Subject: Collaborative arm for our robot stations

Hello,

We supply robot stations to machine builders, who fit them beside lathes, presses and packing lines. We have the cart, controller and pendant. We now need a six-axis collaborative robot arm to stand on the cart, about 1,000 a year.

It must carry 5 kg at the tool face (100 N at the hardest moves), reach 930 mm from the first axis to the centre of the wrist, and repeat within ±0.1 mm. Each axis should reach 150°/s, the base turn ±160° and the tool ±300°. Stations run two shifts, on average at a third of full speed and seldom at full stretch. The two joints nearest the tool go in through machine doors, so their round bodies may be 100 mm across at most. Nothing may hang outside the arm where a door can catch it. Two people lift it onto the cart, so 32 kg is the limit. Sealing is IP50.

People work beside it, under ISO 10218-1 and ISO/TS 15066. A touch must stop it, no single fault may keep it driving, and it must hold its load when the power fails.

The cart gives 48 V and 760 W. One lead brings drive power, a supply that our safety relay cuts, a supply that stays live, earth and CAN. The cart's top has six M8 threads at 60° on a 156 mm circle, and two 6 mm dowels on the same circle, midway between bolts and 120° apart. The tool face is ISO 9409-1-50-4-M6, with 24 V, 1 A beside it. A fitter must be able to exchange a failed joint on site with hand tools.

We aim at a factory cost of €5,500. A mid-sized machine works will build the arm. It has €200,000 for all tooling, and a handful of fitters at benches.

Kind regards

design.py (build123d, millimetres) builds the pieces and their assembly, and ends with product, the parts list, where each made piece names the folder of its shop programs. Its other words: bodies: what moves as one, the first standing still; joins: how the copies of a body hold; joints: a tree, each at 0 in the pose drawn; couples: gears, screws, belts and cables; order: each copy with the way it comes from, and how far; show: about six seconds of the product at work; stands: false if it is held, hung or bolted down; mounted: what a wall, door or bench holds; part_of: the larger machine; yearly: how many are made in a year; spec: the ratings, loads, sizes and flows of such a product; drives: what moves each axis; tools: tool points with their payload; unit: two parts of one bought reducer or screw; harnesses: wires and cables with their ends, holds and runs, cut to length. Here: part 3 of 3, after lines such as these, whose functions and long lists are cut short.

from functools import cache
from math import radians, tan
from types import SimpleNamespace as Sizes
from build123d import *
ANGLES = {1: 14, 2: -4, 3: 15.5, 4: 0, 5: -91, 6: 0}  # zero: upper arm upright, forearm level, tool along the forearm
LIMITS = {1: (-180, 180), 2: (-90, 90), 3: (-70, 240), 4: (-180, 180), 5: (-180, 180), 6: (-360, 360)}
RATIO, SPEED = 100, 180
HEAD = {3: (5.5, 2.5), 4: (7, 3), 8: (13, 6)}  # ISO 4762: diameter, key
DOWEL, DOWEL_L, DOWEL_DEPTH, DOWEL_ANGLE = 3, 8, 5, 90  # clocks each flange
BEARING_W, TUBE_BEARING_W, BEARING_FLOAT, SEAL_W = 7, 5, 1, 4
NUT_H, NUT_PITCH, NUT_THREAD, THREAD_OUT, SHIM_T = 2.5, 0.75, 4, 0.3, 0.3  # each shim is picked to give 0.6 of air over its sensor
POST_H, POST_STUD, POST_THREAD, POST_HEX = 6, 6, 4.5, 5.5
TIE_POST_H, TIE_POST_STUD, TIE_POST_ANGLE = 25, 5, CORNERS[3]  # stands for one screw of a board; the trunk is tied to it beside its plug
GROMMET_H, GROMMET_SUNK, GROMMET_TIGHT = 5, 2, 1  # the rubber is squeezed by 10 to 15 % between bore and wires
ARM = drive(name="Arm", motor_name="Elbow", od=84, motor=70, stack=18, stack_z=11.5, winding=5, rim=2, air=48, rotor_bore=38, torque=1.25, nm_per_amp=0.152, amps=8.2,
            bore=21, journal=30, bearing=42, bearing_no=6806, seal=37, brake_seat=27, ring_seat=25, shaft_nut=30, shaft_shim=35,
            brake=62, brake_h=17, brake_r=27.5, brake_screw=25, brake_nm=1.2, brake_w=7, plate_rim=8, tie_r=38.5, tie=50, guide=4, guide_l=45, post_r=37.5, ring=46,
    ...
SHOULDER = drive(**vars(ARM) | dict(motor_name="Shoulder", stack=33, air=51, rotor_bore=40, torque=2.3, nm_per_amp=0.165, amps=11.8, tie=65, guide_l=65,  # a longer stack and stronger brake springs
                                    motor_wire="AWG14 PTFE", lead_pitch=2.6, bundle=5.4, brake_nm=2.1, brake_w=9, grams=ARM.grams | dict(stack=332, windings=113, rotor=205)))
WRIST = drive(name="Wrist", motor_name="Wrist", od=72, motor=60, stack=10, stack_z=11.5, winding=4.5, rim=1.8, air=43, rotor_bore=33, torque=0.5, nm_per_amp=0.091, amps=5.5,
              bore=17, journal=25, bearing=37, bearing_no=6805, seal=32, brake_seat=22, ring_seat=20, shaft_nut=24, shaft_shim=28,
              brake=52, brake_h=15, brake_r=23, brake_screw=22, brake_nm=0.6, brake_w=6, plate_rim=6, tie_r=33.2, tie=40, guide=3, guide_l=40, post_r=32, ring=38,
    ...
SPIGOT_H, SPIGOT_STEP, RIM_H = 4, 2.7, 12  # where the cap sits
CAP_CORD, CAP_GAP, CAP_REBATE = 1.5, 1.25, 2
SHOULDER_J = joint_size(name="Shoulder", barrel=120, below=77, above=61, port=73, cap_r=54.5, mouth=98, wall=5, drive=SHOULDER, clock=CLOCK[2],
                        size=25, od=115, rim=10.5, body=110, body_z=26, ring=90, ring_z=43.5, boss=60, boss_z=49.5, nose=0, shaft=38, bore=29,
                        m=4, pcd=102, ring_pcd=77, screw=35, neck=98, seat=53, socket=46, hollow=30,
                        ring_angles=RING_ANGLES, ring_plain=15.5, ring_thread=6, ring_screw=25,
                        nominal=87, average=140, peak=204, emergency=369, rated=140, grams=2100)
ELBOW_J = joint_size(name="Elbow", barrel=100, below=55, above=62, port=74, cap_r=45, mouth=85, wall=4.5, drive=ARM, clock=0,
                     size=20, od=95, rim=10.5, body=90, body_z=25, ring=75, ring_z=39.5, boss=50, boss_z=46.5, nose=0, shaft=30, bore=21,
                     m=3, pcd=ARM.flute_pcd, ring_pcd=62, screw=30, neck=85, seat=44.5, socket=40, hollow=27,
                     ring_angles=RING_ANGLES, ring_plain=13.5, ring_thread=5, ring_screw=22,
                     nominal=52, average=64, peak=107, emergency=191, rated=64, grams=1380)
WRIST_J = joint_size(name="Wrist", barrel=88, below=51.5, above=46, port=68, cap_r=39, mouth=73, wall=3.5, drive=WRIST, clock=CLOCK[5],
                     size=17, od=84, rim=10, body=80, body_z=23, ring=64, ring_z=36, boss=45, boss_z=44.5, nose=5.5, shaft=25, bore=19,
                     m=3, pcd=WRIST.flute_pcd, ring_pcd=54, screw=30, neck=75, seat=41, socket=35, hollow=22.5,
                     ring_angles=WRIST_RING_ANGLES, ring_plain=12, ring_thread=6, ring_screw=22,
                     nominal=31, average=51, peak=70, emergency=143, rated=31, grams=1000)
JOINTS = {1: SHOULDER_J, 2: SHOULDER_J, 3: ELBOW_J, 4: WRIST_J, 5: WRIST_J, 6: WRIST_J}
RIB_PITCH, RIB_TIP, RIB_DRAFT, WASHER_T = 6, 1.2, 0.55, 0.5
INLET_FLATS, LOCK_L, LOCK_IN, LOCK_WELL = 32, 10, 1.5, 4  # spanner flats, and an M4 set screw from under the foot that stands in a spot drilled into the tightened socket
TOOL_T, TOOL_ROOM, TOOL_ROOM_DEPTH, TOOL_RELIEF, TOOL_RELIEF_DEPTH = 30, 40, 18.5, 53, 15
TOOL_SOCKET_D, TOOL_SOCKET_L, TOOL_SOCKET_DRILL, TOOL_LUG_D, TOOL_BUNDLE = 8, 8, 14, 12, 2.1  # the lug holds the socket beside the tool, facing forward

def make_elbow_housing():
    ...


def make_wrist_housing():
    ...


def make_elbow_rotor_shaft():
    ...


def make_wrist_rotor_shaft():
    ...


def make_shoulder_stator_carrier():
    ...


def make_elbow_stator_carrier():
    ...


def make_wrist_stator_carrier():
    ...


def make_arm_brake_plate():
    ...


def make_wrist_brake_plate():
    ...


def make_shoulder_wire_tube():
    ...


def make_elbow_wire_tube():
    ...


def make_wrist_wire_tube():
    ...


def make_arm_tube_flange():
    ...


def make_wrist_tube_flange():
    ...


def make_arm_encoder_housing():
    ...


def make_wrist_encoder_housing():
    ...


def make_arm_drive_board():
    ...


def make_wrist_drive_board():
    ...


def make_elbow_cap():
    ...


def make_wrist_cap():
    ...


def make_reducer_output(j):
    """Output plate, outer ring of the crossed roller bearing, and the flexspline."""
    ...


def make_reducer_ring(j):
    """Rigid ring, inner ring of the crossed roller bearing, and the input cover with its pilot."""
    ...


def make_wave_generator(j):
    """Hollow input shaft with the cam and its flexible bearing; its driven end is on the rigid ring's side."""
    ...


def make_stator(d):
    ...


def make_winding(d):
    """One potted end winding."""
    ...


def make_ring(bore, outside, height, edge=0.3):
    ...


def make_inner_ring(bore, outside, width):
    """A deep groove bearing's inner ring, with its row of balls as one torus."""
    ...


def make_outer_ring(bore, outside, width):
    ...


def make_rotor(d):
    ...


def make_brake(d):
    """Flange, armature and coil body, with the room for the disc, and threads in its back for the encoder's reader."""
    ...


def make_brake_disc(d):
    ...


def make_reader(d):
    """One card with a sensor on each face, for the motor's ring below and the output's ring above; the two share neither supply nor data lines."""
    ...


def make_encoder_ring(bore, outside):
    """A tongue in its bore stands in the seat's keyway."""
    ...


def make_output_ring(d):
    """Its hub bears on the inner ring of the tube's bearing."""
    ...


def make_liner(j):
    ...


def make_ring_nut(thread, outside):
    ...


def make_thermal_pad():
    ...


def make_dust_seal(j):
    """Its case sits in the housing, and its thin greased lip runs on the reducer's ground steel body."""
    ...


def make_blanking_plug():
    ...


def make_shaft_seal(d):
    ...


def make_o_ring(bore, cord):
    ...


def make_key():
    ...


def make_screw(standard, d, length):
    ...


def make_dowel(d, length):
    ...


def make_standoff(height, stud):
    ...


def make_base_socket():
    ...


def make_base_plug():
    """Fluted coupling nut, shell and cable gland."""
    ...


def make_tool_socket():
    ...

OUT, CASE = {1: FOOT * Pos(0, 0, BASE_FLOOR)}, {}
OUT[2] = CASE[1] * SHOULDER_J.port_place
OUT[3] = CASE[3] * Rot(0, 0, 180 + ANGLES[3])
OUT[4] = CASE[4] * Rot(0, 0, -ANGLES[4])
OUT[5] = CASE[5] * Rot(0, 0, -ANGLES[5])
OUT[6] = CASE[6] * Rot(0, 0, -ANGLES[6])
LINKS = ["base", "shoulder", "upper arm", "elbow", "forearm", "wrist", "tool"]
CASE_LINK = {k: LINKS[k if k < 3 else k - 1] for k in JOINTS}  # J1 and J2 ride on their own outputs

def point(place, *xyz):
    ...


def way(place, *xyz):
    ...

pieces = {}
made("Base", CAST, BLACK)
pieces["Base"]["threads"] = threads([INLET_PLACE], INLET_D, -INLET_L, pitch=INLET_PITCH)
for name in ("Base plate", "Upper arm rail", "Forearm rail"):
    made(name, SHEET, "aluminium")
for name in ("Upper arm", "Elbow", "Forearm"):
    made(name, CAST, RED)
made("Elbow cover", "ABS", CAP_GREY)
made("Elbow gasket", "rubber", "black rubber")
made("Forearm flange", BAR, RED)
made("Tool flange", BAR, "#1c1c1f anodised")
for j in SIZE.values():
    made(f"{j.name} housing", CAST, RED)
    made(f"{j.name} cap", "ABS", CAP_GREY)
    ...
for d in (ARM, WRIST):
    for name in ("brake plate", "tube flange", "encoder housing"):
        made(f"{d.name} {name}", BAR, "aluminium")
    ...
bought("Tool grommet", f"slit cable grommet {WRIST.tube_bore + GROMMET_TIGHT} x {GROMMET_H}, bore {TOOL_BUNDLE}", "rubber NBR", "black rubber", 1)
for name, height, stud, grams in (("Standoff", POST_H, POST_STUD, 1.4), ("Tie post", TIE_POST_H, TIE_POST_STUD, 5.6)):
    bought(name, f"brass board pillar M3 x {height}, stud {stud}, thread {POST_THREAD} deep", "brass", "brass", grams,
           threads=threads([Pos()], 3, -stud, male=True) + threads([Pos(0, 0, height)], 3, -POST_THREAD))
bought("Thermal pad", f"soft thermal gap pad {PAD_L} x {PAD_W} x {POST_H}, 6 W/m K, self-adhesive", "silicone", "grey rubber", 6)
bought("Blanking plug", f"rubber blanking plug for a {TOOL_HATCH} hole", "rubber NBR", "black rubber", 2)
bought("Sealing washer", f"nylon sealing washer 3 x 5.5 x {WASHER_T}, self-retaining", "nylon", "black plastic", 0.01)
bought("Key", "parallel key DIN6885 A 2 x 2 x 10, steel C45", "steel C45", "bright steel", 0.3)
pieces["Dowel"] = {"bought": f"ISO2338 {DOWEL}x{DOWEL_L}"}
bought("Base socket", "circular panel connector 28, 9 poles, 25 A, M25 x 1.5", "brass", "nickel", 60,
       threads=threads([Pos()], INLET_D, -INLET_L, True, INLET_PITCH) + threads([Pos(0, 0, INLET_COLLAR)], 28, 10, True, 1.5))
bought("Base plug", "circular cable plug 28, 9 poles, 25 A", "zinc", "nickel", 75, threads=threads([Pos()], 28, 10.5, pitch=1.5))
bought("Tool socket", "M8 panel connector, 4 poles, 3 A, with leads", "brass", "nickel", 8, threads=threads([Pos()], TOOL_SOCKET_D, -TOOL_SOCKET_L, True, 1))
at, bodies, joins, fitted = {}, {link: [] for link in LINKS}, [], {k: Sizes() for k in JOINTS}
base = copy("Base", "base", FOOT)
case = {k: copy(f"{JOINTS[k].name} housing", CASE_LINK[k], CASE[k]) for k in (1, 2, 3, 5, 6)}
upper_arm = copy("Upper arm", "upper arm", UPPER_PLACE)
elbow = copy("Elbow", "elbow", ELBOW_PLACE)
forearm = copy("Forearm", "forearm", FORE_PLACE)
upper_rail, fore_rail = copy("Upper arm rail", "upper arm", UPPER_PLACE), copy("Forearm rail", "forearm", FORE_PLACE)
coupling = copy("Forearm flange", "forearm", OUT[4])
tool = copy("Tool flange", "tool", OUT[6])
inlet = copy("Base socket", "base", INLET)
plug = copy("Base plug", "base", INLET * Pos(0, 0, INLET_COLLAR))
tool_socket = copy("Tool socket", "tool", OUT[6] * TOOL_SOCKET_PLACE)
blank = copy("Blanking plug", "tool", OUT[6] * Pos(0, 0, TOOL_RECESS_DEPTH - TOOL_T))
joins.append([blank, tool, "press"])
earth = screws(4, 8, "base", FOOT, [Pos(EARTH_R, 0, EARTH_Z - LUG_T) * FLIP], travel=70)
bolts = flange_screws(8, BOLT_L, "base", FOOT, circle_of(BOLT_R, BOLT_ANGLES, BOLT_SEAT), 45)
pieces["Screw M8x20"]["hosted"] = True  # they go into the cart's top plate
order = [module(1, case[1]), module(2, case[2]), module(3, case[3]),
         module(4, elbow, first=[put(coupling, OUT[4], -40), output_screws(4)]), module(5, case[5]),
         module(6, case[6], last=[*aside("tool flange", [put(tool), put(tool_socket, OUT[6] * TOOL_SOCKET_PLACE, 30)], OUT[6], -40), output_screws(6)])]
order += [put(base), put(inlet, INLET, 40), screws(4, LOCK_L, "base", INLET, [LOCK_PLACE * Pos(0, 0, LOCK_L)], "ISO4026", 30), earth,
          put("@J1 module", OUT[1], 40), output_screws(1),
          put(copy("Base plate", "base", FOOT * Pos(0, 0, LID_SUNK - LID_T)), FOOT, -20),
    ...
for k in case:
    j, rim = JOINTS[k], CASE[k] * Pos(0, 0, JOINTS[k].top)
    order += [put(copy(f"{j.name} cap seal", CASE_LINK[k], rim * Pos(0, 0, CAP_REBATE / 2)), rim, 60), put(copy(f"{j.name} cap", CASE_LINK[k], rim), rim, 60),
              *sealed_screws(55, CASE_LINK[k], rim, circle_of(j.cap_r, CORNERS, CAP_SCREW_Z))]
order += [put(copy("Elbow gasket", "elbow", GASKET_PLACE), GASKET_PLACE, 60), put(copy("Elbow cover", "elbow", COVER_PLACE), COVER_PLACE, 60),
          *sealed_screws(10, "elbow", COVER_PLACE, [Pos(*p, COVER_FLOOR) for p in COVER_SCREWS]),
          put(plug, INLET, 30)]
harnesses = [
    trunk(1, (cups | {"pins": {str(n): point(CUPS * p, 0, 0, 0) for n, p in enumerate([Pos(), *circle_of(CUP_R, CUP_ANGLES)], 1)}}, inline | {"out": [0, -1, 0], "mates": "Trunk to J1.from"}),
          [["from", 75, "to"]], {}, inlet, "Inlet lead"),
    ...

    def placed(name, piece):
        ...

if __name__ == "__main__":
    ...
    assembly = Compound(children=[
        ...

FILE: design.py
        *placed("Shoulder wire tube", make_shoulder_wire_tube()),  # Shoulder wire tube
        *placed("Shoulder reducer output", make_reducer_output(SHOULDER_J)),  # Shoulder reducer output
        *placed("Shoulder reducer ring", make_reducer_ring(SHOULDER_J)),  # Shoulder reducer ring
        *placed("Shoulder wave generator", make_wave_generator(SHOULDER_J)),  # Shoulder wave generator
        *placed("Shoulder dust ring", make_dust_seal(SHOULDER_J)),  # Shoulder dust ring
        *placed("Shoulder cap seal", make_o_ring(SHOULDER_J.barrel - 2 * SPIGOT_STEP, CAP_CORD)),  # Shoulder cap seal
        *placed("Elbow housing", make_elbow_housing()),  # Elbow housing
        *placed("Elbow cap", make_elbow_cap()),  # Elbow cap
        *placed("Elbow rotor shaft", make_elbow_rotor_shaft()),  # Elbow rotor shaft
        *placed("Elbow wire tube", make_elbow_wire_tube()),  # Elbow wire tube
        *placed("Elbow reducer output", make_reducer_output(ELBOW_J)),  # Elbow reducer output
        *placed("Elbow reducer ring", make_reducer_ring(ELBOW_J)),  # Elbow reducer ring
        *placed("Elbow wave generator", make_wave_generator(ELBOW_J)),  # Elbow wave generator
        *placed("Elbow dust ring", make_dust_seal(ELBOW_J)),  # Elbow dust ring
        *placed("Elbow cap seal", make_o_ring(ELBOW_J.barrel - 2 * SPIGOT_STEP, CAP_CORD)),  # Elbow cap seal
        *placed("Wrist housing", make_wrist_housing()),  # Wrist housing
        *placed("Wrist cap", make_wrist_cap()),  # Wrist cap
        *placed("Wrist rotor shaft", make_wrist_rotor_shaft()),  # Wrist rotor shaft
        *placed("Wrist wire tube", make_wrist_wire_tube()),  # Wrist wire tube
        *placed("Wrist reducer output", make_reducer_output(WRIST_J)),  # Wrist reducer output
        *placed("Wrist reducer ring", make_reducer_ring(WRIST_J)),  # Wrist reducer ring
        *placed("Wrist wave generator", make_wave_generator(WRIST_J)),  # Wrist wave generator
        *placed("Wrist dust ring", make_dust_seal(WRIST_J)),  # Wrist dust ring
        *placed("Wrist cap seal", make_o_ring(WRIST_J.barrel - 2 * SPIGOT_STEP, CAP_CORD)),  # Wrist cap seal
        *placed("Shoulder stator carrier", make_shoulder_stator_carrier()),  # Shoulder stator carrier
        *placed("Shoulder stator", make_stator(SHOULDER)),  # Shoulder stator
        *placed("Shoulder winding", make_winding(SHOULDER)),  # Shoulder winding
        *placed("Shoulder rotor", make_rotor(SHOULDER)),  # Shoulder rotor
        *placed("Elbow stator carrier", make_elbow_stator_carrier()),  # Elbow stator carrier
        *placed("Elbow stator", make_stator(ARM)),  # Elbow stator
        *placed("Elbow winding", make_winding(ARM)),  # Elbow winding
        *placed("Elbow rotor", make_rotor(ARM)),  # Elbow rotor
        *placed("Arm brake plate", make_arm_brake_plate()),  # Arm brake plate
        *placed("Arm tube flange", make_arm_tube_flange()),  # Arm tube flange
        *placed("Arm encoder housing", make_arm_encoder_housing()),  # Arm encoder housing
        *placed("Arm drive board", make_arm_drive_board()),  # Arm drive board
        *placed("Shoulder brake", make_brake(SHOULDER)),  # Shoulder brake
        *placed("Shoulder brake disc", make_brake_disc(SHOULDER)),  # Shoulder brake disc
        *placed("Elbow brake", make_brake(ARM)),  # Elbow brake
        *placed("Elbow brake disc", make_brake_disc(ARM)),  # Elbow brake disc

        *placed("Arm shaft seal", make_shaft_seal(ARM)),  # Arm shaft seal
        *placed("Arm encoder reader", make_reader(ARM)),  # Arm encoder reader
        *placed("Arm motor encoder ring", make_encoder_ring(ARM.ring_seat, ARM.ring)),  # Arm motor encoder ring
        *placed("Arm output encoder ring", make_output_ring(ARM)),  # Arm output encoder ring
        *placed("Arm shaft nut", make_ring_nut(ARM.ring_seat, ARM.shaft_nut)),  # Arm shaft nut
        *placed("Arm tube nut", make_ring_nut(ARM.tube_end, ARM.tube_nut)),  # Arm tube nut
        *placed("Arm shaft shim", make_ring(ARM.ring_seat + 0.1, ARM.shaft_shim, SHIM_T, 0.05)),  # Arm shaft shim
        *placed("Arm tube shim", make_ring(ARM.tube_end + 0.1, ARM.tube_shim, SHIM_T, 0.05)),  # Arm tube shim
        *placed("Arm tube bearing inner ring", make_inner_ring(ARM.tube_end, ARM.tube_bearing, TUBE_BEARING_W)),  # Arm tube bearing inner ring
        *placed("Arm tube bearing outer ring", make_outer_ring(ARM.tube_end, ARM.tube_bearing, TUBE_BEARING_W)),  # Arm tube bearing outer ring
        *placed("Arm bearing inner ring", make_inner_ring(ARM.journal, ARM.bearing, BEARING_W)),  # Arm bearing inner ring
        *placed("Arm bearing outer ring", make_outer_ring(ARM.journal, ARM.bearing, BEARING_W)),  # Arm bearing outer ring
        *placed("Shoulder grommet", make_ring(SHOULDER.bundle, SHOULDER.tube_bore + GROMMET_TIGHT, GROMMET_H, 0.8)),  # Shoulder grommet
        *placed("Elbow grommet", make_ring(ARM.bundle, ARM.tube_bore + GROMMET_TIGHT, GROMMET_H, 0.8)),  # Elbow grommet
        *placed("Wrist stator carrier", make_wrist_stator_carrier()),  # Wrist stator carrier
        *placed("Wrist brake plate", make_wrist_brake_plate()),  # Wrist brake plate
        *placed("Wrist tube flange", make_wrist_tube_flange()),  # Wrist tube flange
        *placed("Wrist encoder housing", make_wrist_encoder_housing()),  # Wrist encoder housing
        *placed("Wrist drive board", make_wrist_drive_board()),  # Wrist drive board
        *placed("Wrist stator", make_stator(WRIST)),  # Wrist stator
        *placed("Wrist winding", make_winding(WRIST)),  # Wrist winding
        *placed("Wrist rotor", make_rotor(WRIST)),  # Wrist rotor
        *placed("Wrist brake", make_brake(WRIST)),  # Wrist brake
        *placed("Wrist brake disc", make_brake_disc(WRIST)),  # Wrist brake disc
        *placed("Wrist shaft seal", make_shaft_seal(WRIST)),  # Wrist shaft seal
        *placed("Wrist encoder reader", make_reader(WRIST)),  # Wrist encoder reader
        *placed("Wrist motor encoder ring", make_encoder_ring(WRIST.ring_seat, WRIST.ring)),  # Wrist motor encoder ring
        *placed("Wrist output encoder ring", make_output_ring(WRIST)),  # Wrist output encoder ring
        *placed("Wrist shaft nut", make_ring_nut(WRIST.ring_seat, WRIST.shaft_nut)),  # Wrist shaft nut
        *placed("Wrist tube nut", make_ring_nut(WRIST.tube_end, WRIST.tube_nut)),  # Wrist tube nut
        *placed("Wrist shaft shim", make_ring(WRIST.ring_seat + 0.1, WRIST.shaft_shim, SHIM_T, 0.05)),  # Wrist shaft shim
        *placed("Wrist tube shim", make_ring(WRIST.tube_end + 0.1, WRIST.tube_shim, SHIM_T, 0.05)),  # Wrist tube shim
        *placed("Wrist tube bearing inner ring", make_inner_ring(WRIST.tube_end, WRIST.tube_bearing, TUBE_BEARING_W)),  # Wrist tube bearing inner ring
        *placed("Wrist tube bearing outer ring", make_outer_ring(WRIST.tube_end, WRIST.tube_bearing, TUBE_BEARING_W)),  # Wrist tube bearing outer ring
        *placed("Wrist bearing inner ring", make_inner_ring(WRIST.journal, WRIST.bearing, BEARING_W)),  # Wrist bearing inner ring
        *placed("Wrist bearing outer ring", make_outer_ring(WRIST.journal, WRIST.bearing, BEARING_W)),  # Wrist bearing outer ring
        *placed("Wrist grommet", make_ring(WRIST.bundle, WRIST.tube_bore + GROMMET_TIGHT, GROMMET_H, 0.8)),  # Wrist grommet
        *placed("Tool grommet", make_ring(TOOL_BUNDLE, WRIST.tube_bore + GROMMET_TIGHT, GROMMET_H, 0.8)),  # Tool grommet
        *placed("Base socket", make_base_socket()),  # Base socket
        *placed("Base plug", make_base_plug()),  # Base plug
        *placed("Tool socket", make_tool_socket()),  # Tool socket
        *placed("Key", make_key()),  # Key
        *placed("Dowel", make_dowel(DOWEL, DOWEL_L)),  # Dowel
        *placed("Shoulder guide pin", make_dowel(SHOULDER.guide, SHOULDER.guide_l)),  # Shoulder guide pin
        *placed("Elbow guide pin", make_dowel(ARM.guide, ARM.guide_l)),  # Elbow guide pin
        *placed("Wrist guide pin", make_dowel(WRIST.guide, WRIST.guide_l)),  # Wrist guide pin
        *placed("Standoff", make_standoff(POST_H, POST_STUD)),  # Standoff
        *placed("Tie post", make_standoff(TIE_POST_H, TIE_POST_STUD)),  # Tie post
        *placed("Shoulder liner", make_liner(SHOULDER_J)),  # Shoulder liner
        *placed("Elbow liner", make_liner(ELBOW_J)),  # Elbow liner
        *placed("Wrist liner", make_liner(WRIST_J)),  # Wrist liner
        *placed("Thermal pad", make_thermal_pad()),  # Thermal pad
        *placed("Blanking plug", make_blanking_plug()),  # Blanking plug
        *placed("Sealing washer", make_ring(3, HEAD[3][0], WASHER_T, 0.1)),  # Sealing washer
        *placed("Screw M3x5", make_screw("ISO4762", 3, 5)),  # Screw M3x5
        *placed("Screw M3x10", make_screw("ISO4762", 3, 10)),  # Screw M3x10
        *placed("Screw M3x12", make_screw("ISO4762", 3, 12)),  # Screw M3x12
        *placed("Screw M3x16", make_screw("ISO4762", 3, 16)),  # Screw M3x16
        *placed("Screw M3x22", make_screw("ISO4762", 3, 22)),  # Screw M3x22
        *placed("Screw M3x25", make_screw("ISO4762", 3, 25)),  # Screw M3x25
        *placed("Screw M3x30", make_screw("ISO4762", 3, 30)),  # Screw M3x30
        *placed("Screw M3x40", make_screw("ISO4762", 3, 40)),  # Screw M3x40
        *placed("Screw M3x50", make_screw("ISO4762", 3, 50)),  # Screw M3x50
        *placed("Screw M3x55", make_screw("ISO4762", 3, 55)),  # Screw M3x55
        *placed("Screw M3x65", make_screw("ISO4762", 3, 65)),  # Screw M3x65
        *placed("Screw M4x8", make_screw("ISO4762", 4, 8)),  # Screw M4x8
        *placed("Screw M4x16", make_screw("ISO4762", 4, 16)),  # Screw M4x16
        *placed("Screw M4x25", make_screw("ISO4762", 4, 25)),  # Screw M4x25
        *placed("Screw M4x35", make_screw("ISO4762", 4, 35)),  # Screw M4x35
        *placed("Screw M8x20", make_screw("ISO4762", 8, 20)),  # Screw M8x20
        *placed("Button screw M3x6", make_screw("ISO7380", 3, 6)),  # Button screw M3x6
        *placed("Button screw M3x8", make_screw("ISO7380", 3, 8)),  # Button screw M3x8
        *placed("Countersunk screw M3x6", make_screw("ISO10642", 3, 6)),  # Countersunk screw M3x6
        *placed("Set screw M3x6", make_screw("ISO4026", 3, 6)),  # Set screw M3x6
        *placed("Set screw M4x10", make_screw("ISO4026", 4, LOCK_L)),  # Set screw M4x10
    ])

AXIS = {k: {"at": point(OUT[k], 0, 0, 0), "axis": way(OUT[k], 0, 0, 1 if k < 4 else -1)} for k in JOINTS}
product = {
    "name": "Six-axis collaborative robot arm, 5 kg, 930 mm",
    "yearly": 1000,
    "pieces": pieces,
    "bodies": bodies,
    "joins": joins,
    "joints": [{"name": f"J{k}", "type": "hinge", "on": LINKS[k - 1], "moves": LINKS[k], **AXIS[k], "range": [end - ANGLES[k] for end in LIMITS[k]]} for k in JOINTS]
    + [{"name": f"J{k} rotor", "type": "hinge", "on": CASE_LINK[k], "moves": f"J{k} rotor", **AXIS[k]} for k in JOINTS],
    "couples": [{"follows": f"J{k} rotor", "drive": f"J{k}", "ratio": RATIO if k < 3 else -RATIO, "between": [f.wave, f.output], "unit": True} for k, f in fitted.items()],
    "drives": [{"joint": f"J{k}", "by": [f.stator, f.rotor], "rated": JOINTS[k].rated, "peak": JOINTS[k].peak, "speed": SPEED, "brake": True} for k, f in fitted.items()],
    "tools": [{"on": tool, "at": point(OUT[6], 0, 0, -TOOL_T), "payload_kg": 5}],
    "harnesses": harnesses,
    "order": order,
    "show": [
        {"move": {"J1": 60, "J2": -35, "J3": -15, "J5": 40}, "seconds": 1.3},
        {"move": {"J2": -10, "J3": 0, "J5": 0}, "seconds": 0.7},
        {"move": {"J1": -30, "J2": 10, "J3": 25, "J4": 90, "J5": 60, "J6": 180}, "seconds": 1.3},
        {"move": {"J1": -125, "J2": -10, "J3": 0, "J4": 0, "J5": 0, "J6": 360}, "seconds": 1.3},
        {"move": {"J2": -40, "J3": -5, "J5": 35}, "seconds": 0.7},
        {"move": {"J1": 0, "J2": 0, "J3": 0, "J5": 0, "J6": 0}, "seconds": 2}],
    "stands": False,
    "part_of": "robot station: arm, control cart and pendant",
    "mounted": [base, *[step["put"][0] for step in bolts]],
    "spec": {"grams": 28000, "volts": 48, "watts": 760, "ip": 50,
             "mates": [[tool, "PCD 50"]], "loads": [{"on": tool, "newtons": 100, "way": [0, 0, -1], "at": point(OUT[6], 0, 0, -TOOL_T)}]},  # the payload at 2 g
}
